Subject: Robot arm for our rental cells

We build standard assembly and packing cells and rent them to factories by the month. They move from user to user and get knocked, re-tooled and re-cabled by people who have never seen them before. We need a four-axis SCARA arm for them, 3,000 a year.

It must reach 610 mm, carry 10 kg and travel 200 mm up and down. In front it should also work to within 180 mm of its own axis, and it should sweep 240° at full reach. With 10 kg, a quarter turn at full reach may take 0.8 s and the whole lift 0.25 s. A gripper and part of 0.25 kg m² must turn half round in 0.5 s. Repeatability: ±0.02 mm. If an arm joint is driven past its range at full motor torque, nothing may break. When power is cut, the load must stay up.

Our tables have M8 holes on a 150 mm square, and the guard's roof is 750 mm above them. Grippers clamp on a 20 mm h7 shaft end with a flat; some need a 12 mm hose through it. Our cabinet drives 200 V servo motors with resolvers. Its four 7.5 mm cables end in an 18-pole power plug and a 40-pole signal plug. Users want three 6 mm air lines and 20 signal wires on the moving head. A 50 N tug on the cabling must not reach a connector.

Two fitters swap an arm, so 28 kg at most. Our depots repair with hand tools. Use is indoors, dry, 5 to 40 °C, with earthing to IEC 60204-1.

We aim to pay €6,500 an arm without the cabinet. We expect a normal machine builder: welding, grinding, milling, turning, gear cutting, presses, laser and brake in house, with regular foundries, forges, extruders, moulders, platers and drive suppliers.

---

## What the cell asks of each axis

A quarter turn in 0.8 s needs 4 × 1.57/0.8² = 9.8 rad/s². The 200 mm lift in 0.25 s needs 12.8 m/s², or 1.3 g; I allow 2 g. Half a turn of the tool in 0.5 s needs 50 rad/s². Sideways I take 200 N at the tool, which is 20 m/s² on 10 kg.

The arms are 335 and 275 mm long. Reaching in to 180 mm then takes 148° at the elbow, so its range is ±152°. The shorter outer arm keeps the payload's inertia about the elbow to 10 × 0.275² = 0.76 kg m².

## Where the drives go

| Choice | Taken | Alternative | Why it loses |
|---|---|---|---|
| Elbow drive | motor on the elbow | motor in the base, belt along the arm | the belt needs the channel that the stiffening ribs cross |
| Lift and roll | separate ball screw and ball spline | both on one 20 mm shaft | with a 20 mm lead, 1.6 m/s takes 4,800 rpm; a separate 30 mm lead takes 3,200 |
| Lift motor | beside the screw, belt 24:36 | directly over the screw | 121 N rated against 110 N to hold; its top is at 712 mm before coupling and cover |
| Roll reduction | two belts, 12.1:1 | one belt | with 18 teeth on the motor, the other pulley is 347 mm across; the head is 176 mm wide |
| Cabling | conduit over the arms | through the joints | the shoulder motor fills its axis; hollow motors and reducers cost too much for €6,500 |
| Arms | die castings | milled from solid | the inner arm needs a 15 kg billet, 3,000 times a year |

## Torque and force in hand

| Axis | Needed | Drive | Rated / peak |
|---|---|---|---|
| Shoulder | about 7 kg m² × 9.8 = 69 N m | 400 W, strain wave 50:1 | 51 / 127 N m |
| Elbow | about 28 N m to hold the head in that swing | 200 W, strain wave 50:1 | 25 / 73 N m |
| Lift | 110 N to hold; 11.2 kg × 29.4 = 330 N at 2 g | 200 W with brake, screw 15 x 30 | 180 / 540 N |
| Roll | 0.25 × 50 = 12.6 N m | 200 W, belts | 6.9 / 20 N m |

Strain-wave units have almost no backlash, and their crossed-roller bearings carry the arms. The shoulder's bearing is the tight one. At 2 g it sees 249 N m of the 258 allowed; 310 N × 0.61 m = 189 N m of this comes from quill and payload. The controller must therefore hold the lift to 2 g with 10 kg.

Three motors share one 200 W frame size, which serves the price.

## A quill that lifts and turns

The tool sits on a hollow 20 mm spline shaft with a 14 mm bore, which passes the 12 mm hose. A snap cap in the cover opens the way to its top.

The spline nut turns in two 45 x 58 bearings, 39 mm apart. With the quill down, 200 N × 0.30 m = 60 N m, or 1.5 kN on each bearing if the holder above takes nothing. The shaft itself bends 200 × 272³/(3EI) = 1.1 mm.

The screw runs at up to 4,000 rpm. Its nut carries the holder, in which an angular contact pair holds the quill's top.

The second roll belt pulls 20 N m/39.8 mm = 500 N, so it is 25 mm wide with a 5 mm pitch. The two faster belts are 16 mm wide with a 3 mm pitch. All run in grooves without backlash.

## Arms that resist twist

Both arms are open castings, so ribs must close them against twist. In the inner arm, 3.5 mm ribs cross from wall to wall. In the outer arm, 5 mm braces run between belts and posts, nearly as tall as the wall.

Padded steel blocks stop the shoulder at 142° and the elbow at 154°. The shoulder's peak torque puts 127 N m/97 mm = 1,310 N on its block, whose M6 screws sit in steel inserts.

## Making 3,000 a year

| Pieces | Material | Process | What it asks of the shape |
|---|---|---|---|
| Base, inner arm, outer arm | aluminium A380 | die-cast, milled, painted | draft, even walls, 0.5 mm stock on seats |
| Cover, cap | ABS | injection moulded | 3 mm cover wall, draft |
| Stop pads | TPU | moulded over the blocks | cross holes that lock them |
| Stop blocks | steel S235 | milled | plain outlines |
| Panels, brackets, stays, tie bars, flat covers, keeper, spline retainer | steel DC01, 1.9 mm | laser cut, bent where needed | one thickness |
| Motor plates, idler plate | steel S235, 4.76 mm | laser cut, tapped | flat |
| Post | steel S235 | drawn tube, ends turned | round, with two flats |
| Adapter, elbow ring, spline housing and sleeve, spacers, holder retainer, collar, eccentric, flanges, end washers | steel C45 | turned; sleeve ground | related seats cut in one chucking |
| Idler shaft | steel C45 | turned, hobbed, ground | run-out for the hob |
| Idler wheel, quill pulley | aluminium 6061-T6 | turned, hobbed | open tooth ends |
| Spline holder, screw housing, bearing cover, air port | aluminium 6061-T6 | milled | bores finished together |
| Idler housing | aluminium 6061-T6 | turned | round flange |
| Dampers, harness bush | nitrile rubber | die-cut | flat rings |

Bought: motors, reducers, ball screw, ball spline, bearings, belts, small pulleys, conduit, glands, connectors, air fittings and sensors.

## Cables that people pull

The cabinet's cables enter one gland and plug in behind the rear panel. Fifteen leads and tubes climb the post and arch to the head in a conduit that swivels at both ends. At each end a heavy tie straps them to a steel stay. A 50 N tug bends the stay's 10 x 1.9 mm neck with 50 × 9.25/6.0 = 77 MPa; the head stay's foot sees about 95 MPa.

The users' plugs can't take a tug themselves, so users tie their cables to a raised steel bar, one beside the sockets on the rear panel and one in front of those on the head. At mid-span 50 N bends the first with 50 × 44/4/4.81 = 114 MPa and the second with 50 × 68/4/7.22 = 118 MPa; DC01 bears 140 MPa.

Earth terminals sit on the panel, the base and the outer arm.

## Building and repairing it

The shoulder motor and reducer go into the base as one unit, then come the inner arm, the elbow reducer and the outer arm. The spline unit, intermediate shaft, motors and screw are lowered into the head with slack belts. An eccentric tensions the second roll belt first, as its plate moves both roll belts. A spring balance then sets the motor plates. The harness is tied to the base's stay before the rear panel goes on, and to the head's stay near the end. Cover, its tie bar and the cap go on last.

In service, the head's motors come out from above, once the cover and the harness plates over them are off. The second roll belt needs the holder off, and the shoulder drive needs the inner arm off.

## Check against the brief

| Target | Verdict |
|---|---|
| 3,000 a year | not shown yet: most shapes are cast, moulded, laser cut or turned, but the machine hours per arm have to be worked out |
| Reach 610 mm, stroke 200 mm | reach met, stroke missed over a flat table: the tool end runs from 151 mm above the table to 49 mm below it, so the arm needs a riser or a lower work area. On a riser the roof leaves at most 750 − 665 − 49 = 36 mm for gripper and part, so I ask the buyer: can the work area be lower? |
| 10 kg | met: at the 1.3 g needed, the shoulder's bearing sees 249 − 189 × 0.7/3 = 205 N m of 258. The lift must be held to 2 g, and there the load centred under the quill, as the bearing then has only 9 N m in hand |
| In to 180 mm, in front | met, 159 mm |
| Sweep 240° | met, 268° |
| Quarter turn 0.8 s | met by calculation, 2√(1.57 × 7/127) = 0.6 s; at 0.8 s, the motor's heat allows one every 0.8 × (69/51)² = 1.5 s |
| Lift 0.25 s | met by calculation, 0.20 s at 2 g |
| Half turn 0.5 s | met by calculation, 2√(3.14 × 0.25/20) = 0.40 s; at 0.5 s, one every 0.5 × (12.6/6.9)² = 1.7 s |
| ±0.02 mm | to be tested |
| Driven past range | missed for now at shoulder and elbow: the shoulder gathers 127 N m × 0.14 rad = 18 J in the last 8°, which its 4 mm pad can take only at 18 J/4 mm = 4,500 N or more, against 1,310 N from the motor alone. The elbow's last 2° bring 73 N m × 0.035 rad = 2.55 J, or at least 850 N on its 3 mm pad, against 620 N. The depth of both pads must be worked out; then to be tested with 1,310 N at the shoulder, 620 N at the elbow and 540 + 110 N on the damper that ends the lift's way down, and by running into the stops at full torque |
| Load stays up | met at rest: the brake holds 400 N against 110 N; a power cut at full speed downward is to be tested |
| M8 square, gripper shaft, hose | met: 9 mm holes 150 mm apart, a 20 mm h7 end with a flat, a 14 mm bore for the 12 mm hose |
| Under 750 mm | to be tested: about 665 mm stretched out, plus any riser, and the conduit rises as the shoulder swings back |
| Cabinet plugs, air lines, wires | air lines and wires met; plugs missed, as the cabinet's plugs don't pass the gland: their contacts are drawn through it first and then pushed into the plugs, which slows a swap. A split cable entry must replace the gland, and the socket bracket, which the gland's nut clamps, needs its own fixing; the entry's opening and grip are to be worked out |
| 50 N tug | to be tested: the stays and the tie bars hold by calculation, but the grip of the ties and of the split cable entry isn't proven |
| 28 kg | met, 25 kg |
| Knocks | not shown: what cover, conduit and quill withstand has to be worked out and tested |
| Hand tools | met, with a spring balance, except for the intermediate shaft's bearings, which are pressed in and changed with their housing |
| 5 to 40 °C, earthing | to be tested, with the head's 35 W of heat at 40 °C; the inner arm has only greased bearings and gear teeth as an earth path, and needs a bonding lead |
| €6,500 | not costed; castings, shared motor size, flat plates and outside cabling serve it, but all pieces must be priced before release |

Weak spots, of which I accept only the last two:
- The stops are meant for motor torque and a slow overrun, not a crash at full speed, which brings 7 × 8.55²/2 = 256 J to the shoulder's. They must be sized for that, or a fail-safe speed limit added near the ends. The roll has no stop, so a runaway twists the hose: it needs a stop, or the hose a swivel.
- The brake acts through the lift belt, so a broken belt drops the load. A brake of 400 N × 30 mm/2π = 1.9 N m must sit on the screw instead, and the controller must close it as soon as the motor loses its load. Its room there and the drop until it closes have to be worked out.
- With the shoulder far back, the head can fold into the post; the controller must bar that corner, and a padded stop must guard it if the control fails.
- The quill is the softest piece when it is down.
- Air cartridges are pressed in, so a damaged port is changed as a block.

I haven't yet drawn any of these changes into the model that follows. All of them, and the buyer's answer on the work area, must be in before its release.

design.py (build123d, millimetres) builds the pieces and their assembly, and ends with product, the parts list, where each made piece names the folder of its shop programs. Its other words: bodies: what moves as one, the first standing still; joins: how the copies of a body hold; joints: a tree, each at 0 in the pose drawn; flexible: thin and springy; stops: copies that meet at the end of a range; couples: gears, screws, belts and cables; cables: drawn only; order: each copy with the way it comes from, and how far; show: about six seconds of the product at work; stands: false if it is held, hung or bolted down; mounted: what a wall, door or bench holds; in_place: wound, tied or threaded where it sits; yearly: how many are made in a year; spec: the ratings, loads, sizes and flows of such a product; drives: what moves each axis; tools: tool points with their payload; unit: two parts of one bought reducer or screw. Part 1 of 5:

FILE: design.py
"""Four-axis SCARA robot: 610 mm reach, 200 mm stroke, 10 kg payload.

Base, inner arm and head each have their origin on the table under their joint; the arms point to -x.
"""

import functools
import math
from bisect import bisect

from build123d import *


UP = (Align.CENTER, Align.CENTER, Align.MIN)
CENTRE = [(0, 0)]


def polar(r, angle, about=(0, 0)):
    return about[0] + r * math.cos(math.radians(angle)), about[1] + r * math.sin(math.radians(angle))


def circle(d, count, start=0, about=(0, 0)):
    return [polar(d / 2, start + 360 * k / count, about) for k in range(count)]


def pair(x, y):
    return [(x, y), (x, -y)]


def shifted(points, by):
    return [(x + by[0], y + by[1]) for x, y in points]


def pitch_d(teeth, belt):
    return teeth * belt["pitch"] / math.pi


def tip_d(teeth, belt):
    return round(pitch_d(teeth, belt) - 2 * belt["cord"], 2)


def centres(teeth_a, teeth_b, belt_teeth, belt):
    """The distance at which a belt is taut on two pulleys."""
    free = (belt_teeth - (teeth_a + teeth_b) / 2) * belt["pitch"]
    return round((free + math.sqrt(free**2 - 2 * pitch_d(teeth_a - teeth_b, belt) ** 2)) / 4, 1)


# Axes
INNER_REACH, OUTER_REACH, STROKE = 335, 275, 200
SHOULDER_RANGE, ELBOW_RANGE, ROLL_RANGE = 134, 152, 360
SHOULDER_POSE, ELBOW_POSE, ROLL_POSE = 3, 15, -73
ELBOW, QUILL = (-INNER_REACH, 0), (-OUTER_REACH, 0)

# Shop standards
PITCH = {3: 0.5, 4: 0.7, 5: 0.8, 6: 1, 8: 1.25}
TAP_DRILL = {3: 2.5, 4: 3.3, 5: 4.2, 6: 5, 8: 6.8}
CLEAR = {3: 3.4, 4: 4.5, 5: 5.5, 6: 6.6, 8: 9}
FIT, EDGE, STOCK = 0.04, 0.5, 0.5  # play of a pilot, lead-in chamfer, machining stock on die castings
SHEET, PLATE = 1.9, 4.76
COVER_DRAFT, CAST_DRAFT, BOSS_DRAFT, SLIM_DRAFT = 1.5, 1, 1.5, 0.6
COVER_LEAN, CAST_LEAN, BOSS_LEAN, SLIM_LEAN = (math.tan(math.radians(a)) for a in (COVER_DRAFT, CAST_DRAFT, BOSS_DRAFT, SLIM_DRAFT))
CAST_WALL, BOSS_D, CORE_PIN, STOP_BOSS, STOP_PIN = 6, 8, 2.6, 12, 3.7
CORD, SEAL_DEPTH, SEAL_WIDTH = 1.5, 1.1, 2  # O-ring cord and its seat
CLINCH_HOLE, SINK_D = 5.4, 6.72  # hole of an M4 clinch nut, and countersink of an M3 screw
WASHER = 0.5  # an M4 lock washer or spring washer, drawn pressed flat
PAIR_SUNK, SPIGOT, SPIGOT_PLAY = 1.2, 2, 0.1  # a cover's spigot clamps each bearing pair, and leaves 0.8 under its flange: 0.3 with the narrowest pair that ISO 492 allows

# Servo motors: 60 mm flange, 50 mm pilot, 70 mm bolt circle, 14 mm shaft with a flat
MOTOR_SIDE, MOTOR_FLANGE, MOTOR_PILOT, MOTOR_SHAFT, MOTOR_NOSE, SHAFT_FLAT = 60, 6, 50, 14, 30, 6
MOTOR_BOLTS, MOTOR_SCREW_DEPTH = circle(70, 4, 45), 7.5
CASE_400, CASE_200, BRAKE_LENGTH, RESOLVER_LENGTH, PLUG_Y, PLUG_END = 82, 52, 35, 18, 35, 8

# Strain-wave units of size 25 and 20, from the circular spline's face
SIZE_25 = dict(outside=110, spline=85, teeth=63, race=89, length=37, flange=4, outer_circle=102, inner_circle=77, screw=4, start=0)
SIZE_20 = dict(outside=90, spline=70, teeth=51, race=73, length=33.5, flange=3, outer_circle=84, inner_circle=62, screw=3, start=11.25)
REDUCTION, SPLINE_WIDTH, RACE_START, GENERATOR_SCREW = 50, 12, 15, 14

# Base
FOOT_FRONT, FOOT_BACK, FOOT_HALF, FOOT_TOP, FOOT_CORNER, FOOT_SEAT, FOOT_BLEND = -61, 117, 85, 13, 10, 11, 4
FOOT_BOLTS = pair(-45, 75) + pair(105, 75)  # M8 on a square of 150
FOOT_DOWELS, FOOT_DOWEL_D, RELIEF_HALF, RELIEF_DEPTH = pair(-28, 77), 8, 65, 2.5
FOOT_POCKETS = [((-55, 70), (-55, 78), 4), ((-36, 69), (-36, 80), 3), ((-18, 74), (-18, 78), 5), ((-18, 78), (-5, 79), 4), ((52, 79), (72, 78), 4), ((72, 74.5), (90, 74.5), 12),
                ((-30, 64), (-18, 72), 4), ((113, 64), (113, 78), 3)]  # from, to, width
BODY_X, BODY_R, BOX_HALF, BOX_BLEND, BOX_END, BASE_WALL = 23.5, 83, 49, 34, 141, 6.5
CREASE, CREASE_TURN, FLANK_END = 138, 10, 85  # an upright crease at each front corner, from which a flatter flank runs back into the round
NECK_X, NECK_R, NECK_BLEND, PAD_HALF, BASE_TOP = 12, 68.5, 70, 29, 130
SHOULDER_LINE = [(-70, 98), (-30, 97), (4, 102), (46, 113), (75, 119), (110, 122), (150, 122)]
BODY_EDGE_LINE = [(-60, 98.5), (-38, 97.5), (-20, 98.2), (3, 102), (43, 110), (75, 115.3), (102, 120.8), (130, 121), (190, 119)]
BODY_EDGE, BODY_EDGE_WIDTH = 2, [(-60, 0.7), (-30, 2), (190, 2)]  # the round along the shoulder, which narrows where the neck comes near
SCOOP = [(118, -8), (119, 48), (125, 71), (BOX_END, 85)]
CLAMP_PAD, CLAMP_PAD_TOP = [(109, -37), (128, -37)], 123.5
DECK_LOW, DECK_BORE, LINTEL_X, LINTEL_LOW = 122, 88, 136, 111
FLOOR_TOP, FLOOR_HALF, FLOOR_R, FLOOR_FRONT, FLOOR_BACK = 5, 63, 79, -56, 112
FLOOR_FRONT_SCREWS, FLOOR_REAR_SCREWS = [polar(80.5, a, (BODY_X, 0)) for a in (145, 215)], pair(95, 58)
FOOT_BOSS_D, FOOT_BOSS_TOP = 9, 14.5
SHOULDER_HOME, BASE_EARTH, SENSOR_D, SENSOR_LENGTH, SENSOR_GAP = (76, 18), (76, -18), 8, 30, 0.8

# Rear panel: x from its seat, which has the die's draft
PANEL_X, PANEL_HALF, PANEL_RIB, PANEL_RIB_WALL = 113, 39, 31, 5
PANEL_LINE = [(SHEET / 2, 5), (SHEET / 2, 68), (SHEET / 2 + 24, 92), (SHEET / 2 + 24, 110.5)]
PANEL_SCREWS = [(y, z) for y in (-35, 35) for z in (14, 58)]
PANEL_GLAND, PANEL_EARTH, PANEL_SOCKETS = (9.5, 32), (-21, 13), [(-26, 43), (-17, 48)]
SOCKET_LENGTHS, SOCKET_WIDTH, GLAND_THREAD, UNION_THREAD, TUBE_D = (34, 24), 5.6, 32, 14, 6
GLAND_HOLES, GLAND_HOLE_D, GLAND_TAIL, GLAND_NOSE = circle(11.5, 4, 45), 7.5, -11, 47

# Air port: a round block through the panel's slope, screwed on by two ears behind it. Each of its three bores has a push-in cartridge at both ends
PORT_D, PORT_FRONT, PORT_BACK, PORT_EAR, PORT_SCREWS = 26, 12, -10, 10, pair(0, 28)  # it has no rim outside the panel
CARTRIDGE_D, CARTRIDGE_LENGTH, CARTRIDGE_COLLAR, CARTRIDGE_NOSE, COLLET_D, AIR_WAY = 10, 10, 10.8, 3.5, 9, 4  # standard cartridge for 6 mm tube
PORTS, PORT_BORE = circle(13.3, 3, 180), CARTRIDGE_D - FIT / 2

# Behind the panel, the controller's cables plug into a power and a signal socket on a bracket that the gland's nut clamps
INLET_X, INLET_HALF, INLET_LENGTH, INLET_FRONT, INLET_BACK = -50, 20, 27, 12, -16
INLET_LINE = [(-SHEET / 2, 52), (-SHEET / 2, 10), (INLET_X, 10), (INLET_X, 53)]
INLETS = [(23.5, 14), (42, 12)]  # height of the middle, and width: 3 x 6 poles at 4.2 mm, and 4 x 10 at 2.5 mm

# Post and conduit
POST_X, POST_D, POST_HEIGHT, POST_BORE, POST_SPIGOT, POST_THREAD = 118, 45, 131, 24, 28, 14
POST_OUTSIDE = [(POST_SPIGOT - FIT, -4, 0), (POST_D, 0, POST_HEIGHT)]
POST_INSIDE = [(POST_BORE, -4, POST_HEIGHT - POST_THREAD - 5), (GLAND_THREAD - 1.5, POST_HEIGHT - POST_THREAD - 5, POST_HEIGHT)]
POST_SCREWS, POST_SCREW_DEPTH = circle(36.5, 4, 45), 9.5
BUSH_BORE, BUSH_HEIGHT = 20, 4  # keeps the harness off the edge of the deck
POST_FLAT, POST_FLAT_LOW, KEEPER_SCREWS = 21, 86, (93, 103)
FOOT_FLAT, FOOT_FLAT_TOP = 20, 20
KEEPER_OUTLINE = [(6.5, 87), (6.5, 128), (9, 128), (9, 143), (3, 143), (3, 153), (9, 153), (9, 159)]
CONDUIT_D, GLAND_HEIGHT, CONDUIT_X = 23, 44, 54
GLAND_FLAT = 15  # on the conduit glands' thread; a D-shaped hole in the conduit plate keeps the upper gland from turning

# Shoulder drive
SHOULDER_MOTOR_Z, SHOULDER_SPLINE_Z = 154, 166
ADAPTER_SEAT, ADAPTER_FACE = SHOULDER_MOTOR_Z - BASE_TOP, SHOULDER_SPLINE_Z - BASE_TOP
FLANGE_SEAL, ADAPTER_SEAL, ARM_SEAL, ELBOW_SEAL, HUB_SEAL = 53, 65, 84, 73, 53  # bores of the O-rings
ADAPTER_OUTSIDE = [(DECK_BORE - FIT, -3, 0), (106, 0, 19), (96, 19, ADAPTER_FACE + 3)]
ADAPTER_INSIDE = [(85, -3, ADAPTER_SEAT), (MOTOR_PILOT, ADAPTER_SEAT, ADAPTER_FACE - SEAL_DEPTH),
                  (ADAPTER_SEAL + 2 * SEAL_WIDTH, ADAPTER_FACE - SEAL_DEPTH, ADAPTER_FACE), (SIZE_25["spline"], ADAPTER_FACE, ADAPTER_FACE + 3)]
ADAPTER_SCREWS, ADAPTER_DOWEL = [polar(48.5, a) for a in range(-135, 136, 45)], polar(48.5, -22.5)
ADAPTER_SCREW_DEPTH, DOWEL_D, DOWEL_DEPTH = 13.5, 4, 5
SHOULDER_SPLINE_SCREWS = [polar(SIZE_25["inner_circle"] / 2, 22.5 * k) for k in (0, 1, 3, 5, 7, 8, 9, 11, 13, 15)]  # clear of the motor's corners and plugs

# Inner arm
ARM_LOW, ARM_TOP, ARM_STEP, ARM_EDGE, SKIRT_LOW, SKIRT_R = 136, 216, 3, 2.5, 131.5, 66.6
HUB_R, ARM_WAIST = 70.5, [(-71, 50), (-143, 42), (-224, 51)]
ARM_NOSE = [(-335, 57), (-368, 53), (-391, 34), (-399, 0)]
ARM_LEDGE = [(-400, 198), (-335, 198), (-244, 195.5), (-163, 191), (-58, 182.5), (7, 175.5), (72, 169)]
ARM_BELLY = [(-60, ARM_LOW), (-163, 143.5), (-244, 148.5), (-310, 150.5)]
SHOULDER_SCREWS = [polar(SIZE_25["outer_circle"] / 2, a) for a in (0, 180, *(90 * k + b for k in range(4) for b in (30, 45, 60)))]
WELL_D, WELL_FLOOR, PLUG_D, PLUG_FLOOR = 11, 209.5, 12, 211.5
LUG_END, LUG_HALF, LUG_TOP, LUG_TIP, LUG_SEAT = 85, 25, 153, 144, 144
TOP_PAD, TOP_PAD_D, NUB, NUB_WIDTH, NUB_LOW = (-134, 0), 20, [(-89, 40.5), (-78, 43)], 9, 134
ARM_SEAT, REGISTER = SHOULDER_SPLINE_Z + SIZE_25["length"], 3  # face and depth of the shoulder reducer's seat
ARM_PLAY = 0.08  # of the two pilots that the router cuts; they only set the arm's length, to which the controller is calibrated
ARM_PILOT = SIZE_25["outside"] - FIT + ARM_PLAY
RIB, RIB_CORNER, SKIRT_FRONT = 3.5, 1.8, -26
ARM_RIBS = (-64, -286)  # a square rib at each end; between them, ribs cross from wall to wall and keep the open channel from twisting
ARM_KNOTS = [(ARM_RIBS[0], 0), (-96, 43), (-147, 41), (-213, 49), (-279, 55)]  # where the crosses end, inside the walls
RING_D, RING_SEAT, RING_FLOOR, RING_HEIGHT, RING_PILOT, RING_REST, ELBOW_DECK = 96, 212, 4, 8, 40, 92, 204.5
RING_OUTSIDE = [(RING_PILOT - ARM_PLAY, -4.5, 0), (RING_D - 0.5, 0, RING_HEIGHT)]
RING_INSIDE = [(ELBOW_SEAL + 2 * SEAL_WIDTH, RING_FLOOR - SEAL_DEPTH, RING_FLOOR), (SIZE_20["outside"], RING_FLOOR, RING_HEIGHT)]
ELBOW_SCREWS = circle(SIZE_20["outer_circle"], 12, 15)
ELBOW_HOME = (60, -28)

# Stops: a corner of the wedge under the inner arm meets the flat side of the post's pad at 142 degrees, 97 mm from the shoulder's axis, and the block
# under the head meets the inner arm at 154, both past the ends of the controller's ranges
WEDGE_NOSE, WEDGE_CORNER, WEDGE_HEIGHT, WEDGE_SKIN = (-120, 8, 12), (-103, 34, 8), 12, 4  # x, y and radius of the wedge's rounds
WEDGE_SCREWS, WEDGE_KEYS = [(-121, 0), *pair(-106, 19)], [(-9.5, 6), (9.5, 6)]
INSERT_D, INSERT_PITCH, INSERT_DRILL, INSERT_LENGTH, INSERT_DEPTH, INSERT_BOSS = 12, 1.25, 10.8, 12, 14.5, 19  # steel threads for the wedge's screws, in hollow bosses
STOP_LENGTH, STOP_WIDTH, STOP_HEIGHT, STOP_CORNER, STOP_SKIN = 58, 24, 20, 8, 3
STOP_SCREWS, STOP_GRIP, STOP_WELL = [(-12, 0), (3.5, 0), (19, 0)], 5.5, 11  # clear of the outer arm's long brace
STOP_KEYS, STOP_KEY_D = [((a + b) / 2, 3.5) for (a, _), (b, _) in zip(STOP_SCREWS, STOP_SCREWS[1:])], 4  # the cross holes that the pads are moulded through
SHOULDER_STOP_Z, ELBOW_STOP = 136.5, (-150, 0)

# Head
HEAD_MID, HEAD_NOSE, HEAD_TAIL, HEAD_HALF, HEAD_END, HEAD_END_R, HEAD_CORNER = -108, 216, 229, 88, 101, 600, 32
FRAME_LOW, SEAM, NOSE_LOW, NOSE_D = 221, 262, 218, 78
GUARD_LOW, GUARD_HALF, GUARD_BACK, GUARD_TIP, GUARD_ROOT = 204, 12, -300, -309, -318
TUB_FLOOR, STOP_BOSS_TOP, LIP_HEIGHT = FRAME_LOW + CAST_WALL, 233, 3
ELBOW_SPLINE_Z = RING_SEAT + RING_FLOOR + SIZE_20["length"]
ELBOW_MOTOR_Z, HUB_ROOF, HUB_ROOM, ELBOW_SCREW_SEAT = 261, 242, 98, 255.5
ELBOW_SPLINE_SCREWS = circle(SIZE_20["inner_circle"], 16, SIZE_20["start"])
ROLL_HOME, ROLL_HOME_SCREW, BOOT_HEIGHT = (-304, 0), (-304, -4.5), 3.5
ROLL_SENSOR_THICK, ROLL_SENSOR_HALF, ROLL_SENSOR_EAR = 6, 7.5, 5
LEAD_SLOT, LEAD_SLOT_WIDTH = [(-304, 3), (-314.5, 3)], 4  # for the roll sensor's lead
HEAD_EARTH, SENSOR_SEAT, HUB_D = (-44, -70), 233, 75
HATCH_FRONT, HATCH_BACK, HATCH_HALF, HATCH_SEAT = -239.5, -181, 38, 223  # the lower cover
HATCH_D, HATCH_SLOT, HATCH_SLOT_WIDTH = 37, [(-212, 0), (-196, 1)], 16  # lets the screw pulley out, and a key in to its hub screw

# Cover and cap
WAVE = [(-324, 339), (-306, 351), (-284, 363), (-257, 373), (-227, 380), (-194, 383), (-157, 379), (-118, 372), (-83, 364), (0, 348), (101, 329)]
LEDGE = [(-324, 0.8), (-250, 2.5), (-190, 3), (101, 3)]
ROOF_X, ROOF_TOP, ROOF_R, CROWN_R = -200, 585, 262, 340
BACK_TOP, BACK_KNEE, BACK_R, BACK_TURN = (-181, 603), (-153.5, 489), 156, 64.5
RIDGE_R, COVER_EDGE, COVER_WALL = 16, 11, 3
CAP_D, CAP_SEAT, CAP_TOP, CAP_HOLE, CRESCENT_X, CRESCENT_R, CRESCENT_FLOOR = 48, 564, 586, 45, -264.5, 31, 573
CAP_GRIP = 6  # the floor of the cap's socket, which gives the tabs their length
CAP_PLAY = 0.6  # all round the cap in its socket: room for the stub of its gate, however it is turned
BAY_FRONT, BAY_HALF, BAY_FLOOR = -156, 41, 381
BAY_WINDOW = [(-150, -27), (-144, -31), (-76, -31), (-76, -27.5), (-66, -27.5), (-66, -4), (-102, -4), (-102, 32), (-143, 32), (-150, 26)]
BAY_SCREWS, UNIONS, BAY_SOCKETS = pair(-149, 34) + pair(-70, 34), [(-114, y) for y in (-21, 0, 21)], [(-86, -11), (-88, -22)]
DOCK_RAMP, DOCK_FRONT, DOCK_HALF, DOCK_FLOOR = (-44, 379), -1, 40, 340
DOCK_WINDOW, DOCK_SCREWS, SLOT_X, SLOT_HALF = [(13, 27), (66, 27), (76, 20.5), (92, 20.5)], pair(7, 29) + pair(78, 29), 89, 21

# Belts: AT3 and AT5 with steel cords, in grooves without backlash. At the drives' peaks the lift belt pulls 170 N on 11 teeth, which bear 330 N at full speed,
# the first roll belt 175 N on 7 (220 N) and the second 500 N on 8 (680 N)
AT3, AT5 = dict(pitch=3, cord=0.205, root=1.5, tip=0.2, back=0.8), dict(pitch=5, cord=0.61, root=2.5, tip=0.4, back=1.5)  # cord above the tips, width of a groove's floor, radius of its tips
GROOVE_DEPTH, GROOVE_FLANK = 1.1, 25
LIFT_TEETH, SCREW_TEETH, LIFT_BELT = 24, 36, 80
ROLL_TEETH, WHEEL_TEETH, FIRST_BELT = 22, 96, 117
PINION_TEETH, QUILL_TEETH, SECOND_BELT = 18, 50, 96
LOW_TEETH_Z, LOW_BELT_WIDTH, LOW_FACE, HIGH_TEETH_Z, HIGH_BELT_WIDTH, HIGH_FACE = 236, 16, 17.5, 286.5, 25, 26
LOW_BELT_Z, HIGH_BELT_Z = LOW_TEETH_Z + (LOW_FACE - LOW_BELT_WIDTH) / 2, HIGH_TEETH_Z + (HIGH_FACE - HIGH_BELT_WIDTH) / 2
SCREW, LIFT_WAY, IDLER_WAY, ROLL_WAY = (-218, 0), 30, -12, 60.5  # each belt's heading from its larger pulley
LIFT_MOTOR = polar(centres(SCREW_TEETH, LIFT_TEETH, LIFT_BELT, AT3), LIFT_WAY, SCREW)
IDLER = polar(centres(QUILL_TEETH, PINION_TEETH, SECOND_BELT, AT5), IDLER_WAY, QUILL)
ROLL_MOTOR = polar(centres(WHEEL_TEETH, ROLL_TEETH, FIRST_BELT, AT3), ROLL_WAY, IDLER)

# The three small pulleys: a slit hub clamps the shaft, a D-shaped bore takes its flat, and the shaft's end or shoulder sets the height
CLAMP_LENGTH, CLAMP_WALL, CLAMP_SEAT, CLAMP_SLIT, FLANGE, SCREW_JOURNAL, JOURNAL_FLAT = 8.5, 7, 4, 1, 1, 10, 4
MOTOR_PULLEY_Z, SCREW_PULLEY_Z = LOW_TEETH_Z + LOW_FACE + FLANGE + CLAMP_LENGTH, LOW_TEETH_Z - CLAMP_LENGTH

# Motor plates and idler plate, with slots along their belts. An eccentric draws the idler plate to 500 N and stays as its stop;
# then a spring balance in each motor plate's eye pulls it to 180 N while its screws are tightened
PLATE_TOP, SLOT_TRAVEL = SEAM + PLATE, 3
PLATE_EARS, PLATE_EYE, PLATE_HALF, EAR_R = [(-38, -23.5), (-38, 20.5), (23, 35.5)], (11, 36), 31, 6.5
LIFT_PLATE_SCREWS, ROLL_PLATE_SCREWS = shifted(PLATE_EARS, LIFT_MOTOR), shifted([(-x, y) for x, y in PLATE_EARS], ROLL_MOTOR)
IDLER_SLOTS, IDLER_PLATE, IDLER_PLATE_R = [(-57, -20), (-57, 8), (60, -28), (60, 8)], (-65, 68, -35, 15), 33
IDLER_PLATE_SCREWS = shifted(IDLER_SLOTS, IDLER)
ECCENTRIC_SLOT, ECCENTRIC, ECCENTRIC_FLATS = polar(59, IDLER_WAY), [(10, 0, 5), (16, 5, 12.5)], 13
ECCENTRIC_POST, ECCENTRIC_HOLE, ECCENTRIC_BORE = shifted([ECCENTRIC_SLOT], IDLER)[0], (0, SLOT_TRAVEL / 2), 4.1
# The eccentric's post takes the whole pull until the plate is screwed down. It is cored from below, and braced to the hub and to both its neighbours
ECCENTRIC_BOSS, ECCENTRIC_BLEND, ECCENTRIC_CORE = 11, 2, (4.5, SEAM - 15)

# Intermediate shaft of the roll drive, on two 6203 bearings; the upper one carries 1.2 kN and lasts 530 million turns
B6203, B7001, B71804, B6809 = (17, 40, 12, 24.4), (12, 28, 8, 17.1), (20, 32, 7, 23.8), (45, 58, 7, 49)  # bore, outside, width, inner ring
IDLER_BEARINGS, IDLER_BODY, IDLER_FLANGE, IDLER_SCREWS = (255, 272), 47, 4.2, circle(57, 4, 45)
IDLER_LOW, IDLER_TOP = IDLER_BEARINGS[0] - PLATE_TOP, IDLER_BEARINGS[1] + B6203[2] - PLATE_TOP
IDLER_OUTSIDE = [(IDLER_BODY, IDLER_LOW, 0), (66, 0, IDLER_FLANGE), (IDLER_BODY, IDLER_FLANGE, IDLER_TOP)]
IDLER_SEAT = B6203[1] - 0.01  # M7
IDLER_INSIDE = [(IDLER_SEAT, IDLER_LOW, IDLER_LOW + B6203[2]), (35, IDLER_LOW + B6203[2], IDLER_TOP - B6203[2]), (IDLER_SEAT, IDLER_TOP - B6203[2], IDLER_TOP)]
IDLER_SPACER = [(23, 0, IDLER_BEARINGS[1] - IDLER_BEARINGS[0] - B6203[2])]
PINION_Z, PINION_SCREW_DEPTH, PINION_KEY = 238.5, 15, (5, 5.5, 1.5, 15.5)  # DIN 6885 key: width, radius of its seat, from, to
PINION_FACE, PINION_HUB = HIGH_TEETH_Z - PINION_Z, HIGH_TEETH_Z - IDLER_BEARINGS[1] - B6203[2]
PINION = [(B6203[0], 0, PINION_FACE), (tip_d(PINION_TEETH, AT5), PINION_FACE, PINION_FACE + HIGH_FACE), (B6203[0], PINION_FACE + HIGH_FACE, PINION_FACE + HIGH_FACE + PINION_HUB - 0.5)]
PINION_FLANGE, PINION_FLANGE_BORE = [(23, 0, 1), (33, 1, PINION_HUB)], [(B6203[0] + FIT, 0, PINION_HUB)]
WHEEL_WEB, WHEEL_KEYWAY, WHEEL_HOLES, WHEEL_HOLE_D = 2, 10.8, circle(58, 6, 30), 16
END_HEIGHT, END_SEAT, END_EDGE = 6, 3, 0.3  # a counterbored washer bridges the gap over each end of the shaft, so that its screw clamps the wheel, the inner rings and the flanges
END_OUTSIDE, END_INSIDE = [(22, 0, END_HEIGHT)], [(CLEAR[6], 0, END_SEAT), (11, END_SEAT, END_HEIGHT)]
END_LOCK = (6.4, 10, 0.7)  # a serrated spring washer under the short screw at each end of the shaft, drawn pressed flat
WHEEL_OUTSIDE = [(tip_d(WHEEL_TEETH, AT3), 0, LOW_FACE), (24, LOW_FACE, IDLER_BEARINGS[0] - LOW_TEETH_Z)]
WHEEL_INSIDE = [(30, 0, WHEEL_WEB), (B6203[0] + FIT / 2, WHEEL_WEB, IDLER_BEARINGS[0] - LOW_TEETH_Z)]

# Ball spline, in a sleeve on two 6809 bearings that a wave washer preloads. The pulley's screws clamp the nut's flange and both inner rings against the sleeve's shoulder, so the nut has no play
QUILL_D, QUILL_BORE, QUILL_TIP, QUILL_FLAT, QUILL_END = 20, 14, 151, 176, 557  # tool end 20 h7 with a flat
COLLAR_Z, COLLAR_D, COLLAR_HEIGHT, COLLAR_DOG, COLLAR_DOG_Z, DOG_SEAT = 191, 40, 12, -140, 7, 22.2
COLLAR_SLIT, COLLAR_SCREW, COLLAR_SEAT, COLLAR_WELL = 1.5, 13.5, 6, 7.6
DAMPER_D, DAMPER_HEIGHT, DAMPER_GRIP, OVERTRAVEL = 36, 7, 0.4, 2
RISE = NOSE_LOW - COLLAR_Z - COLLAR_HEIGHT - DAMPER_HEIGHT  # from the top of the stroke until the collar's damper meets the nose
NOSE_HOLE, NOSE_FLOOR, NOSE_ROOM = 24, 222, 42
HOUSING_Z, HOUSING_D, HOUSING_HEIGHT, HOUSING_LIP, HOUSING_FLOOR = 225, 74, 54, 54, 6
WAVE_GAP, GROOVE_FOR_LEAD = 2, (4.763, 4)  # fitted height of the wave washer; width and depth of the way for the roll sensor's lead
HOUSING_OUTSIDE, HOUSING_INSIDE = [(HOUSING_D - FIT, 0, HOUSING_HEIGHT)], [(HOUSING_LIP, 0, HOUSING_FLOOR), (B6809[1], HOUSING_FLOOR, HOUSING_HEIGHT)]
HOUSING_SCREWS, HOUSING_SCREW_SEAT, RETAINER_SCREWS = circle(66, 4, 45), 221.5, circle(66, 4)
HOUSING_SCREW_DEPTH, RETAINER_DEPTH, SLEEVE_SCREW_DEPTH = 10, 7, 10
SPLINE_BEARINGS = (HOUSING_Z + HOUSING_FLOOR, HOUSING_Z + HOUSING_HEIGHT - WAVE_GAP - B6809[2])
NUT_D, NUT_LENGTH, NUT_FLANGE_D, NUT_FLANGE = 35, 63, 51, 9
NUT_FLANGE_Z, NUT_SEAT = SPLINE_BEARINGS[1] + B6809[2], NUT_D + 0.01  # the flange lies on the upper inner ring, and the nut's body in an H6 bore
SLEEVE_SHOULDER, SLEEVE_GAP = 4, 0.5  # the sleeve ends short of the flange, so that the rings are clamped
SLEEVE_Z = SPLINE_BEARINGS[0] - SLEEVE_SHOULDER
SLEEVE_HEIGHT = NUT_FLANGE_Z - SLEEVE_GAP - SLEEVE_Z
SLEEVE_OUTSIDE, SLEEVE_INSIDE = [(B6809[3], 0, SLEEVE_SHOULDER), (B6809[0], SLEEVE_SHOULDER, SLEEVE_HEIGHT)], [(NUT_SEAT, 0, SLEEVE_HEIGHT)]
SLEEVE_SCREWS = circle(40, 6, 30)
SLEEVE_DOWEL, SLEEVE_DOWEL_D, SLEEVE_DOWEL_LENGTH = (-20, 0), 3, 20  # pressed into the pulley, which it pins to the nut's flange
SLEEVE_DOWEL_HOLE, SLEEVE_DOWEL_DEPTH = 3.1, 6.5  # the dowel's end lines the sleeve's threads up with the screws
SPLINE_SPACER = [(B6809[3] + 1, 0, SPLINE_BEARINGS[1] - SPLINE_BEARINGS[0] - B6809[2])]
NUT_TOP, QUILL_PULLEY_HUB, QUILL_PULLEY_SEAT = 4, 57, 11.5  # the pulley's recess centres it on the nut's flange
QUILL_PULLEY_Z = NUT_FLANGE_Z + NUT_FLANGE - NUT_TOP
QUILL_FACE = HIGH_TEETH_Z - QUILL_PULLEY_Z
QUILL_PULLEY_OUTSIDE = [(QUILL_PULLEY_HUB, 0, QUILL_FACE), (tip_d(QUILL_TEETH, AT5), QUILL_FACE, QUILL_FACE + HIGH_FACE)]
QUILL_PULLEY_INSIDE = [(NUT_FLANGE_D + 2 * FIT, 0, NUT_TOP), (22, NUT_TOP, QUILL_FACE + HIGH_FACE)]

# Ball screw, its dowelled housing and the holder that lifts the quill, each with a back-to-back pair of angular contact bearings.
# The spline nut and its two 6809 bearings take the quill's tilting moment; the holder's pair lifts it, and gets a third of that moment at most, with the quill down.
# At full speed the screw makes 4,000 rpm; standing free above its bearings, it is good for 5,000
SCREW_D, LEAD, SCREW_BEARINGS, SCREW_SHOULDER, SCREW_END = 15, 30, (264, 272), 567, 577.5
SUPPORT_WIDTH, SUPPORT_HALF, SUPPORT_TOWER, SUPPORT_EAR, SUPPORT_LIP = 34, 40, 24, 8, 24
SUPPORT_SCREWS, SUPPORT_DOWELS, SCREW_COVER_SCREWS = pair(-9, 32) + pair(9, 32), pair(0, 32), pair(0, 19)
BUMPER_D, BUMPER_BORE, BUMPER_HEIGHT = 18, 10, 4  # keeps the nut on the screw while the holder is off, and leaves the screw's top room to sway in the cover
BUMPER_WASHER = (6.4, BUMPER_D, 1.6)  # ISO 7093
UPPER_DAMPER_Z = HIGH_TEETH_Z + HIGH_FACE + STROKE + OVERTRAVEL
CLIP_Z, CLIP_THICK, CLIP_GROOVE = UPPER_DAMPER_Z + DAMPER_HEIGHT, 1.2, 19  # DIN 471
HOLDER_Z, HOLDER_R, HOLDER_HALF, HOLDER_BACK, HOLDER_CORNER, HOLDER_LIP = 523, 24, 28, 21, 10, 29
HOLDER_SPAN, BALL_NUT_D, BALL_NUT_FLANGE, BALL_NUT_HALF, BALL_NUT_LENGTH, BALL_NUT_SEAT = SCREW[0] - QUILL[0], 34, 10, 18, 35, 8
HOLDER_BEARINGS, HOLDER_STEP = (527, 534), HOLDER_SPAN - BALL_NUT_HALF - 1
QUILL_SPACER = [(24, 0, HOLDER_BEARINGS[0] - CLIP_Z - CLIP_THICK)]
HOLDER_RETAINER_Z, BEARING_COVER_Z = HOLDER_BEARINGS[1] + B71804[2], SCREW_BEARINGS[1] + B7001[2]
HOLDER_HEIGHT, SUPPORT_HEIGHT = HOLDER_RETAINER_Z + PAIR_SUNK - HOLDER_Z, BEARING_COVER_Z + PAIR_SUNK - SEAM
RETAINER_HEIGHT, BEARING_COVER_HEIGHT, SPIGOT_EDGE = SPIGOT + 3, SPIGOT + 4, 0.2
RETAINER_OUTSIDE, RETAINER_INSIDE = [(B71804[1] - SPIGOT_PLAY, 0, SPIGOT), (2 * HOLDER_R, SPIGOT, RETAINER_HEIGHT)], [(HOLDER_LIP, 0, RETAINER_HEIGHT)]
NUT_SPACER = [(24, 0, RETAINER_HEIGHT + 1)]  # carries the quill's lock nut 1 mm over the retainer
QUILL_NUT_Z, QUILL_NUT_D, SCREW_NUT_D = HOLDER_RETAINER_Z + NUT_SPACER[0][2], 32, 22  # DIN 981: KM4 and KM1
HOLDER_SCREWS, BALL_NUT_SCREWS = circle(40, 4, 45), [polar(22.5, a) for a in (60, 120, 240, 300)]

# Harness bracket, conduit plate and user plate, as mid-lines of the sheet
DOCK_TOP, BAY_TOP = DOCK_FLOOR - COVER_WALL, BAY_FLOOR - COVER_WALL
BRIDGE_TOP, BRIDGE_LEG, BRIDGE_FOOT, BRIDGE_FRONT, BRIDGE_TONGUE = DOCK_TOP - SHEET, 49, 66, -36, -52
BRIDGE_LINE = [(-BRIDGE_FOOT, SEAM + SHEET / 2), (-BRIDGE_LEG, SEAM + SHEET / 2), (-BRIDGE_LEG, BRIDGE_TOP - SHEET / 2)]
BRIDGE_LINE += [(-y, z) for y, z in BRIDGE_LINE[::-1]]
BRIDGE_SCREWS, DOCK_FIXINGS, BAY_FIXINGS, DOCK_FOOT = pair(-28, 59) + pair(-8, 59), pair(-20, 24), pair(-44.5, 24), (78, 0)
DOCK_LINE = [(-29, DOCK_TOP - SHEET / 2), (87, DOCK_TOP - SHEET / 2), (87, SEAM + SHEET / 2), (69, SEAM + SHEET / 2)]
DOCK_PLATE_HALF, DOCK_LEG_HALF, DOCK_NECK, ACCESS_D = 35, 26, 83.5, 6
BAY_LINE = [(-156, BAY_TOP - SHEET / 2), (-59.5, BAY_TOP - SHEET / 2), (-59.5, BRIDGE_TOP + SHEET / 2), (-37, BRIDGE_TOP + SHEET / 2)]
BAY_PLATE_HALF = 41
TIE_X, TIE_WIDTH = -18, 4.8
TUBE_TIE, LEAD_TIE = (-BRIDGE_LEG, 292.5, 321, 6.1), (BRIDGE_LEG, 302.5, 318, 2.7)  # the leg, the heights of its two holes, and the thickness of what is tied to it

# At each end of the conduit a heavy tie straps the whole harness, packed tight round its three tubes, to the neck of a stay, so that no pull or twist reaches a contact
BUNDLE_D, STRAP_WIDTH, STRAP_THICK = 16.6, 7.6, 1.4
STAY_NECK, STAY_NOTCH, STAY_HORN, STAY_HALF, STAY_BACK = 10, 8, 3, 9, (BUNDLE_D + SHEET) / 2
BASE_BUNDLE, BASE_STRAP_Z, HEAD_STRAP_Z = -1.5, DECK_LOW - 2 * SHEET - STAY_NOTCH / 2, 316  # the harness lies a little ahead of the post's axis
BASE_STAY_FRONT, BASE_STAY_HALF, STAY_SCREWS = 8.5, 17, [POST_SCREWS[0], POST_SCREWS[3]]
BASE_STAY_LINE = [(BASE_BUNDLE + STAY_BACK, BASE_STRAP_Z - STAY_NOTCH / 2 - STAY_HORN), (BASE_BUNDLE + STAY_BACK, DECK_LOW - SHEET / 2), (BASE_STAY_HALF, DECK_LOW - SHEET / 2)]
HEAD_STAY_LINE = [(CONDUIT_X + STAY_BACK, HEAD_STRAP_Z + STAY_NOTCH / 2 + STAY_HORN), (CONDUIT_X + STAY_BACK, SEAM + 1.5 * SHEET), (DOCK_FOOT[0] + 6, SEAM + 1.5 * SHEET)]

# Users tie their cables to two hat-shaped bars, one under two of the rear panel's screws and one under two of the cover's, so that no tug reaches their plugs
TIE_BAR_RISE, TIE_BAR_FOOT, TIE_BAR_LEG, PANEL_BAR_WIDTH, COVER_BAR_WIDTH = 8, 5, 7.5, 8, 12  # the foot's end and the leg are measured from the screw
PANEL_BAR_SCREWS, COVER_BAR_SCREWS = PANEL_SCREWS[:2], BAY_SCREWS[:2]

# Braces in the outer arm, nearly as tall as its wall, keep the open tub from twisting. The long one runs between the two low belts, the others over the posts
BRACE, BRACE_TOP, BRACE_CROSS, SUPPORT_POSTS = 5, SEAM - 2.5, (-79, 66), shifted(SUPPORT_SCREWS, SCREW)
FRAME_BRACES = [[SUPPORT_POSTS[3], (-185, -8), BRACE_CROSS, (-65, 83)], [(-93, 84), BRACE_CROSS, (-33, 20)], [(-39, 81), BRIDGE_SCREWS[0], (-16, 35)], [(-122, 36), (-165, 82)],
                [(-181, 80), LIFT_PLATE_SCREWS[1], SUPPORT_POSTS[2]], [(-166, -82), IDLER_PLATE_SCREWS[0], SUPPORT_POSTS[3]],
                [(-36, -12), IDLER_PLATE_SCREWS[3], ECCENTRIC_POST, IDLER_PLATE_SCREWS[2], (-79, -84)], [ECCENTRIC_POST, MOTOR_BOLTS[2]],
                *zip(pair(-282, 49), pair(-272, 41), SUPPORT_POSTS, pair(-242, 65))]

# Tapped holes in the three castings: thread, places, face, depth (None: through)
BASE_TAPS_UNDER = [(4, FLOOR_FRONT_SCREWS, FLOOR_TOP, 7.5), (4, FLOOR_REAR_SCREWS, FLOOR_TOP, None)]
BASE_TAPS_TOP = [(4, CLAMP_PAD[:1], CLAMP_PAD_TOP, 8), (4, CLAMP_PAD[1:], CLAMP_PAD_TOP, None), (4, [BASE_EARTH], BASE_TOP, None)]
ARM_TAPS_TOP = [(3, shifted(ELBOW_SCREWS, ELBOW), RING_SEAT, None), (4, shifted([ELBOW_HOME], ELBOW), ARM_TOP, None), (6, CENTRE, PLUG_FLOOR, None)]
FRAME_TAPS_TOP = [(4, LIFT_PLATE_SCREWS + ROLL_PLATE_SCREWS + IDLER_PLATE_SCREWS + SUPPORT_POSTS + BRIDGE_SCREWS + [ECCENTRIC_POST, DOCK_FOOT, HEAD_EARTH], SEAM, 9.5),
                  (4, MOTOR_BOLTS, ELBOW_MOTOR_Z, MOTOR_SCREW_DEPTH)]
FRAME_TAPS_UNDER = [(6, shifted(STOP_SCREWS, ELBOW_STOP), FRAME_LOW, None), (3, [ROLL_HOME_SCREW], NOSE_LOW, None), (4, SUPPORT_POSTS, HATCH_SEAT, 7.5)]
THROUGH = 14  # the thickest wall that a tapped hole passes


# Features

def curve(rows):
    """A smooth function of x through rows of (x, value)."""
    xs, vs = zip(*rows)
    rates = [(vs[k + 1] - vs[k]) / (xs[k + 1] - xs[k]) for k in range(len(xs) - 1)]
    slopes = [rates[0], *((p + q) / 2 if p * q > 0 else 0 for p, q in zip(rates, rates[1:])), rates[-1]]

    def value(x):
        k = min(max(bisect(xs, x) - 1, 0), len(rates) - 1)
        h = xs[k + 1] - xs[k]
        t = min(max((x - xs[k]) / h, 0), 1)
        return (1 + 2 * t) * (1 - t) ** 2 * vs[k] + t * (1 - t) ** 2 * h * slopes[k] + t * t * (3 - 2 * t) * vs[k + 1] + t * t * (t - 1) * h * slopes[k + 1]

    return value


def stations(plan, count):
    """Points at even steps along one side of a plan that is symmetric about x, each with its inward normal."""
    half = Wire([e for e in plan.faces()[0].split(Plane.XZ, Keep.BOTTOM).edges() if e.center().Y > 0.01])
    way = 1 if half.position_at(0).X > half.position_at(1).X else -1
    steps = [k / count if way > 0 else 1 - k / count for k in range(count + 1)]
    return [(p.X, p.Y, -way * t.Y, way * t.X) for s in steps for p, t in [(half.position_at(s), half.tangent_at(s))]]


def ring(plan, lean, start, z, inset=0.0):
    """The plan at height z, set in by inset and by its draft from the height start; z and inset may vary with x."""
    points = []
    for x, y, nx, ny in plan:
        height = z(x) if callable(z) else z
        d = (inset(x) if callable(inset) else inset) + lean * (height - start)
        points.append((x + nx * d, y + ny * d, height))
    ends = [(0, math.dist(*points[:2]), 0), (0, -math.dist(*points[-2:]), 0)]
    sides = (points, ends), ([(x, -y, h) for x, y, h in points[::-1]], ends[::-1])
    return Wire([Edge.make_spline(side, tangents, parameters=list(range(len(side))), scale=False) for side, tangents in sides])


def skin(*rings):
    """A solid through rings: straight from one to the next, and rounded through a ring that stands in a list."""
    faces, last, between = [Face(rings[0]), Face(rings[-1])], rings[0], []
    for item in rings[1:]:
        if isinstance(item, list):
            between = item
        else:
            faces += Shell.make_loft([last, *between, item], ruled=not between).faces()
            last, between = item, []
    return Solid(Shell(faces)).fix()


def spun(points):
    """A solid of revolution about z from points of (diameter, z)."""
    return Solid.revolve(Face(Wire.make_polygon([(d / 2, 0, z) for d, z in points])), 360, Axis.Z)


def turned_profile(outside, inside=(), edge=EDGE):
    """Points of (diameter, z) round a turned piece, from its steps of (diameter, from, to), with its edges chamfered."""
    low, high = outside[0][1], outside[-1][2]
    bore = [(d, z) for d, z0, z1 in inside for z in (z0, z1)] or [(0, low), (0, high)]
    if bore[0][1] > low + 1e-6:
        bore = [(0, low), (0, bore[0][1])] + bore
    corners = [Vector(d / 2, z) for d, z in [(d, z) for d, z0, z1 in outside for z in (z0, z1)] + bore[::-1]]
    points = []
    for a, b, c in zip(corners[-1:] + corners, corners, corners[1:] + corners[:1]):
        size = round(min(edge, 0.3 * (a - b).length, 0.3 * (c - b).length), 1)
        points += [b + (a - b).normalized() * size, b + (c - b).normalized() * size] if b.X and size and (b - a).cross(c - b).Z > 0 else [b]
    return [(round(2 * p.X, 3), round(p.Y, 3)) for p in points]


def section(outside, inside=(), edge=EDGE):
    """The sketch that a turned piece is revolved from."""
    with BuildSketch(Plane.XZ) as sketch:
        Polygon(*[(d / 2, z) for d, z in turned_profile(outside, inside, edge)], align=None)
    return sketch.sketch


def strip(line, thickness, plane):
    """The sketch of a bent sheet along its mid-line, with inside radii of one thickness."""
    points = [Vector(*p) for p in line]
    normals = [Vector(a.Y - b.Y, b.X - a.X).normalized() for a, b in zip(points, points[1:])]
    mitres = [(m + n) * (thickness / 2 / (1 + m.dot(n))) for m, n in zip(normals[:1] + normals, normals + normals[-1:])]
    with BuildSketch(plane) as sketch:
        Polygon(*[p - m for p, m in zip(points, mitres)], *[p + m for p, m in zip(points, mitres)][::-1], align=None)
        for p, mitre, m, n in zip(points[1:], mitres[1:], normals, normals[1:]):
            inward = mitre if m.cross(n).Z > 0 else -mitre
            fillet(sketch.vertices().sort_by_distance(p + inward)[0], thickness)
            fillet(sketch.vertices().sort_by_distance(p - inward)[0], 2 * thickness)
    return sketch.sketch


def disc(d, z0, z1, at=CENTRE, mode=Mode.ADD):
    with Locations(*[(x, y, min(z0, z1)) for x, y in at]):
        Cylinder(d / 2, abs(z1 - z0), align=UP, mode=mode)


def bore(d, z0, z1, at=CENTRE):
    disc(d, z0, z1, at, Mode.SUBTRACT)


def lead_in(d, z, way, at=CENTRE):
    """The chamfer at the mouth of a bore that runs from z along way."""
    with Locations(*at):
        add(spun([(0, z), (d + 2 * EDGE, z), (d, z + way * EDGE), (0, z + way * EDGE)]), mode=Mode.SUBTRACT)


def boss(d, tip, root, at=CENTRE, mode=Mode.ADD, lean=BOSS_LEAN):
    """A drafted round boss or pocket, d across at its tip."""
    with Locations(*at):
        add(spun([(0, tip), (d, tip), (d + 2 * lean * abs(root - tip), root), (0, root)]), mode=mode)


def slot(a, b, width, mode=Mode.ADD):
    way = Vector(*b) - Vector(*a)
    with Locations(Vector(*a) + way / 2):
        SlotCenterToCenter(way.length, width, rotation=math.degrees(math.atan2(way.Y, way.X)), mode=mode)


def rib(a, b, width, tip, root, mode=Mode.ADD, draft=BOSS_DRAFT):
    """A drafted rib with round ends from a to b, width across at its tip."""
    with BuildSketch(Plane.XY.offset(tip)) as plan:
        slot(a, b, width)
    extrude(plan.sketch, amount=abs(root - tip), dir=(0, 0, math.copysign(1, root - tip)), taper=-draft, mode=mode)


def blind_hole(d, depth, pilot, extra):
    """A hole down from z = 0, with its pilot drill's run-on and point."""
    end = -depth - extra
    return spun([(0, 1), (d, 1), (d, -depth), *([(pilot, -depth)] if pilot != d else []), (pilot, end), (0, end - 0.3 * pilot)])


def tapped_hole(size, depth):
    return blind_hole(size, depth, TAP_DRILL[size], 3 * PITCH[size])


def tap(size, at, face, depth, way=-1):
    """Tapped holes from a face along way; with no depth they go through."""
    if depth is None:
        return bore(size, face - way, face + way * THROUGH, at)
    with Locations(*[Location((x, y, face), (0 if way < 0 else 180, 0, 0)) for x, y in at]):
        add(tapped_hole(size, depth), mode=Mode.SUBTRACT)


def dowel_hole(d, at, face, depth, way=-1):
    """A reamed blind hole from a face along way."""
    with Locations(Location((*at, face), (0 if way < 0 else 180, 0, 0))):
        add(blind_hole(d, depth, round(d) - 0.2, 1), mode=Mode.SUBTRACT)


def radial(angle, r, z):
    """A place on a radius, with its z pointing outward."""
    return Rot(0, 0, angle) * Pos(r, 0, z) * Rot(0, 90, 0)


def cross_hole(d, angle, z, start, end):
    with Locations(radial(angle, start, z)):
        Cylinder(d / 2, end - start, align=UP, mode=Mode.SUBTRACT)


def belt_tooth(belt, reach, mode=Mode.ADD):
    """A belt's tooth, from its tip at the origin along +x."""
    half = belt["root"] / 2
    Polygon(*both_sides([(0, -half), (reach, -half - reach * math.tan(math.radians(GROOVE_FLANK)))]), align=None, mode=mode)


def grooves(teeth, belt, z0, z1):
    """Grooves of the belt's tooth form, with rounded tips."""
    tip = tip_d(teeth, belt) / 2
    with BuildSketch() as teeth_plan:
        Circle(tip)
        with PolarLocations(tip - GROOVE_DEPTH, teeth):
            belt_tooth(belt, GROOVE_DEPTH + 0.1, Mode.SUBTRACT)
        fillet(teeth_plan.vertices().filter_by(lambda v: math.hypot(v.X, v.Y) > tip - 0.01), belt["tip"])
    with BuildSketch(Plane.XY.offset(z0)) as sketch:
        Circle(tip + 1)
        add(teeth_plan.sketch, mode=Mode.SUBTRACT)
    extrude(sketch.sketch, amount=z1 - z0, mode=Mode.SUBTRACT)


def hexagon(flats, z0, z1, mode=Mode.ADD, rotation=0):
    with BuildSketch(Plane.XY.offset(z0)) as sketch:
        RegularPolygon(flats / 2, 6, major_radius=False, rotation=rotation)
    extrude(sketch.sketch, amount=z1 - z0, mode=mode)


def block(x0, x1, y0, y1, z0, z1, mode=Mode.ADD):
    with Locations((x0, y0, z0)):
        Box(x1 - x0, y1 - y0, z1 - z0, align=Align.MIN, mode=mode)


def both_sides(half):
    """An outline that is symmetric about its first axis, from one side of it."""
    return half + [(u, -v) for u, v in half[::-1]]


# Base

PANEL_SEAT = Pos(PANEL_X, 0, 0) * Rot(0, CAST_DRAFT, 0)

def on_panel(y, z, x=SHEET):
    """A place on the rear panel, with its z pointing outward and its x down."""
    return PANEL_SEAT * Pos(x, y, z) * Rot(0, 90, 0)


@functools.cache
def body_plan(crease):
    with BuildSketch() as plan:
        with BuildLine():
            nose, back = CenterArc((BODY_X, 0), BODY_R, CREASE, 360 - 2 * CREASE), CenterArc((BODY_X, 0), BODY_R, -FLANK_END, 2 * FLANK_END)
            mirror(Spline(back @ 1, nose @ 0, tangents=(back % 1, polar(1, CREASE + 90 - crease))), Plane.XZ)
        make_face()
        Rectangle(BOX_END + 45, 2 * BOX_HALF, align=(Align.MIN, Align.CENTER))
        fillet(plan.vertices().filter_by(lambda v: BODY_X < v.X < BOX_END and abs(abs(v.Y) - BOX_HALF) < 1), BOX_BLEND)
        fillet(plan.vertices().filter_by(lambda v: v.X > BOX_END), 25)
    return stations(plan.sketch, 50)


@functools.cache
def neck_plan():
    with BuildSketch() as plan:
        with Locations((NECK_X, 0)):
            Circle(NECK_R)
        with Locations((POST_X / 2, 0)):
            SlotCenterToCenter(POST_X, 2 * PAD_HALF)
        fillet(plan.vertices().filter_by(lambda v: NECK_X < v.X < POST_X - 1 and abs(v.Y) > 1), NECK_BLEND)
    return stations(plan.sketch, 40)


def floor_outline(play, back):
    with BuildSketch() as plan:
        with Locations(((FLOOR_FRONT - play + back) / 2, 0)):
            RectangleRounded(back - FLOOR_FRONT + play, 2 * (FLOOR_HALF + play), 6)
        with Locations((BODY_X, 0)):
            Circle(FLOOR_R + play)
    return plan.sketch


@functools.cache
def base_outside():
    """Foot, body, shoulder, neck and post pad, as the upper die forms them."""
    shoulder, edge, width = curve(SHOULDER_LINE), curve(BODY_EDGE_LINE), curve(BODY_EDGE_WIDTH)
    body = functools.partial(ring, body_plan(CREASE_TURN), CAST_LEAN, FOOT_TOP)
    neck = functools.partial(ring, neck_plan(), CAST_LEAN, BASE_TOP - 20)
    with BuildPart() as foot:
        with BuildSketch(Plane.XY.offset(-STOCK)):
            with Locations(((FOOT_FRONT + FOOT_BACK) / 2, 0)):
                RectangleRounded(FOOT_BACK - FOOT_FRONT, 2 * FOOT_HALF, FOOT_CORNER)
        extrude(amount=FOOT_TOP + FOOT_BLEND + STOCK, taper=CAST_DRAFT)
        with BuildSketch(Plane.XY.offset(FOOT_TOP)):
            Rectangle(400, 400)
        above = extrude(amount=2 * FOOT_BLEND, mode=Mode.PRIVATE)
        blend = skin(body(FOOT_TOP - 1, -FOOT_BLEND - 2), [body(FOOT_TOP + 1, -1.3)], body(FOOT_TOP + FOOT_BLEND + 1, 0.3))
        add(above - blend, mode=Mode.SUBTRACT)
        with BuildSketch(Plane.XY.offset(FOOT_SEAT)):
            with Locations(*[(x + math.copysign(8, x), y + math.copysign(8, y)) for x, y in FOOT_BOLTS]):
                RectangleRounded(38, 38, 7)
        extrude(amount=FOOT_BLEND, taper=-10, mode=Mode.SUBTRACT)
    with BuildPart() as outside:
        add(skin(neck(-STOCK, -48), neck(lambda x: shoulder(x) - 4, -48), neck(shoulder, -4), [neck(lambda x: shoulder(x) + 1.2, -1.2)], neck(lambda x: shoulder(x) + 4), neck(BASE_TOP + STOCK)))
        add(skin(body(-2), body(lambda x: edge(x) - BODY_EDGE), [body(lambda x: edge(x) - 0.3 * BODY_EDGE, lambda x: 0.3 * width(x))], body(lambda x: edge(x) + 0.2, width),
                 body(BASE_TOP + 10, width)), mode=Mode.INTERSECT)
        add(foot.part)
        boss(FOOT_BOSS_D, FOOT_BOSS_TOP, FOOT_TOP - 1, FLOOR_REAR_SCREWS, lean=0.5)
        rib(*CLAMP_PAD, 13, CLAMP_PAD_TOP, CLAMP_PAD_TOP - 5)
        boss(CORE_PIN, CLAMP_PAD_TOP - 3 * CORE_PIN, CLAMP_PAD_TOP + 1, CLAMP_PAD[:1], Mode.SUBTRACT)
    return outside.part


@functools.cache
def base_core():
    """The room inside, the scoop under the post, and the reliefs in the foot, as the lower die forms them."""
    shoulder = curve(SHOULDER_LINE)
    body = functools.partial(ring, body_plan(0), CAST_LEAN, FOOT_TOP)
    neck = functools.partial(ring, neck_plan(), CAST_LEAN, BASE_TOP - 20)
    with BuildPart() as core:
        add(skin(neck(-5, -48), neck(lambda x: shoulder(x) - 10, -48), neck(lambda x: shoulder(x) - CAST_WALL, 3), neck(lambda x: shoulder(x) - 3, CAST_WALL), neck(DECK_LOW, CAST_WALL)))
        add(skin(body(-6, BASE_WALL), body(BASE_TOP, BASE_WALL)), mode=Mode.INTERSECT)
        with BuildSketch(Plane.XY.offset(FLOOR_TOP)):
            with Locations(*pair(PANEL_X + FLOOR_TOP * CAST_LEAN - PANEL_RIB_WALL / 2, PANEL_RIB + 10)):
                RectangleRounded(PANEL_RIB_WALL, 20, 1.5)
        extrude(amount=BASE_TOP, taper=-CAST_DRAFT, mode=Mode.SUBTRACT)
        with BuildSketch(Plane.XZ):
            Polygon((LINTEL_X, LINTEL_LOW), (LINTEL_X + 20, LINTEL_LOW), (LINTEL_X + 20, BASE_TOP), (LINTEL_X - 0.5, BASE_TOP), align=None)
        extrude(amount=BOX_HALF, both=True, mode=Mode.SUBTRACT)
        with BuildSketch(Plane.XZ):
            with BuildLine():
                foot = Line(*SCOOP[:2])
                sweep_out = Spline(*SCOOP[1:], tangents=(foot % 1, (2, 1)))
                Polyline(sweep_out @ 1, (BOX_END + 1, BASE_TOP + 10), (210, BASE_TOP + 10), (210, SCOOP[0][1]), foot @ 0)
            make_face()
        extrude(amount=BOX_HALF + 20, both=True)
        with BuildSketch(Plane.YZ.offset(FOOT_FRONT - 5)):
            Polygon((-RELIEF_HALF - 1, -3), (RELIEF_HALF + 1, -3), (RELIEF_HALF, RELIEF_DEPTH), (-RELIEF_HALF, RELIEF_DEPTH), align=None)
        extrude(amount=FOOT_BACK - FOOT_FRONT + 15)
        extrude(Pos(0, 0, FLOOR_TOP) * floor_outline(0.6, FOOT_BACK + 10), amount=FLOOR_TOP + 2, dir=(0, 0, -1), taper=-3)
        for a, b, width in FOOT_POCKETS:
            for start, end in zip(pair(*a), pair(*b)):
                rib(start, end, width, FOOT_TOP - CAST_WALL, -2)
        boss(CLEAR[8] - 1.5, FOOT_TOP + 1, -2, FOOT_BOLTS)
        boss(FOOT_DOWEL_D - 2, FOOT_TOP + 2, -2, FOOT_DOWELS)
        boss(DECK_BORE - 2 * STOCK - 0.5, BASE_TOP + 2, DECK_LOW - 1)
        boss(POST_SPIGOT - 2 * STOCK - 0.5, BASE_TOP + 2, DECK_LOW - 1, [(POST_X, 0)])
    return core.part


@functools.cache
def make_base():
    with BuildPart() as base:
        add(base_outside())
        add(base_core(), mode=Mode.SUBTRACT)
        split(bisect_by=Plane.XY, keep=Keep.TOP)
        split(bisect_by=Plane.XY.offset(BASE_TOP), keep=Keep.BOTTOM)
        for d, at in ((DECK_BORE, CENTRE), (POST_SPIGOT, [(POST_X, 0)])):
            bore(d, DECK_LOW - 0.2, BASE_TOP, at)
            lead_in(d, BASE_TOP, -1, at)
        for d, at in ((CLEAR[5], ADAPTER_SCREWS), (CLEAR[4], shifted(POST_SCREWS, (POST_X, 0))), (SENSOR_D, [SHOULDER_HOME])):
            bore(d, DECK_LOW - 0.2, BASE_TOP, at)
        dowel_hole(DOWEL_D - FIT / 2, ADAPTER_DOWEL, BASE_TOP, DOWEL_DEPTH)
        bore(CLEAR[8], 0, FOOT_TOP, FOOT_BOLTS)
        bore(FOOT_DOWEL_D, 0, FOOT_TOP + 1, FOOT_DOWELS)
        for row in BASE_TAPS_UNDER:
            tap(*row, way=1)
        for row in BASE_TAPS_TOP:
            tap(*row)
        with Locations(*[on_panel(y, z, 0) for y, z in PANEL_SCREWS]):
            Hole(2, THROUGH)
    return base.part


def make_floor_plate():
    with BuildPart() as plate:
        extrude(floor_outline(0, FLOOR_BACK), amount=SHEET)
        bore(CLEAR[4], 0, SHEET, FLOOR_FRONT_SCREWS + FLOOR_REAR_SCREWS)
    return plate.part


PORT_SEAT = Pos((PANEL_LINE[1][0] + PANEL_LINE[2][0]) / 2, 0, (PANEL_LINE[1][1] + PANEL_LINE[2][1]) / 2) * Rot(0, 135, 0) * Pos(0, 0, SHEET / 2)


def make_rear_panel():
    with BuildPart() as panel:
        extrude(strip(PANEL_LINE, SHEET, Plane.XZ), amount=PANEL_HALF, both=True)
        with BuildSketch(Plane.YZ):
            with Locations(*PANEL_SCREWS, PANEL_EARTH):
                Circle(CLEAR[4] / 2)
            with Locations(PANEL_GLAND):
                Circle(GLAND_THREAD / 2 + 0.2)
            for place, length in zip(PANEL_SOCKETS, SOCKET_LENGTHS):
                with Locations(place):
                    Rectangle(SOCKET_WIDTH + 0.4, length + 0.4)
        extrude(amount=SHEET, mode=Mode.SUBTRACT)
        with Locations(PORT_SEAT):
            Hole(PORT_D / 2 + 0.2, 2 * SHEET)
            with Locations(*PORT_SCREWS):
                Hole(CLEAR[4] / 2, 2 * SHEET)
    return panel.part


def port_plan():
    with BuildSketch() as plan:
        SlotCenterToCenter(math.dist(*PORT_SCREWS), PORT_EAR, rotation=90)
        Circle(PORT_D / 2)
        fillet(plan.vertices().filter_by(lambda v: abs(v.X) > 1 and abs(v.Y) < PORT_D / 2), 8)
    return plan.sketch
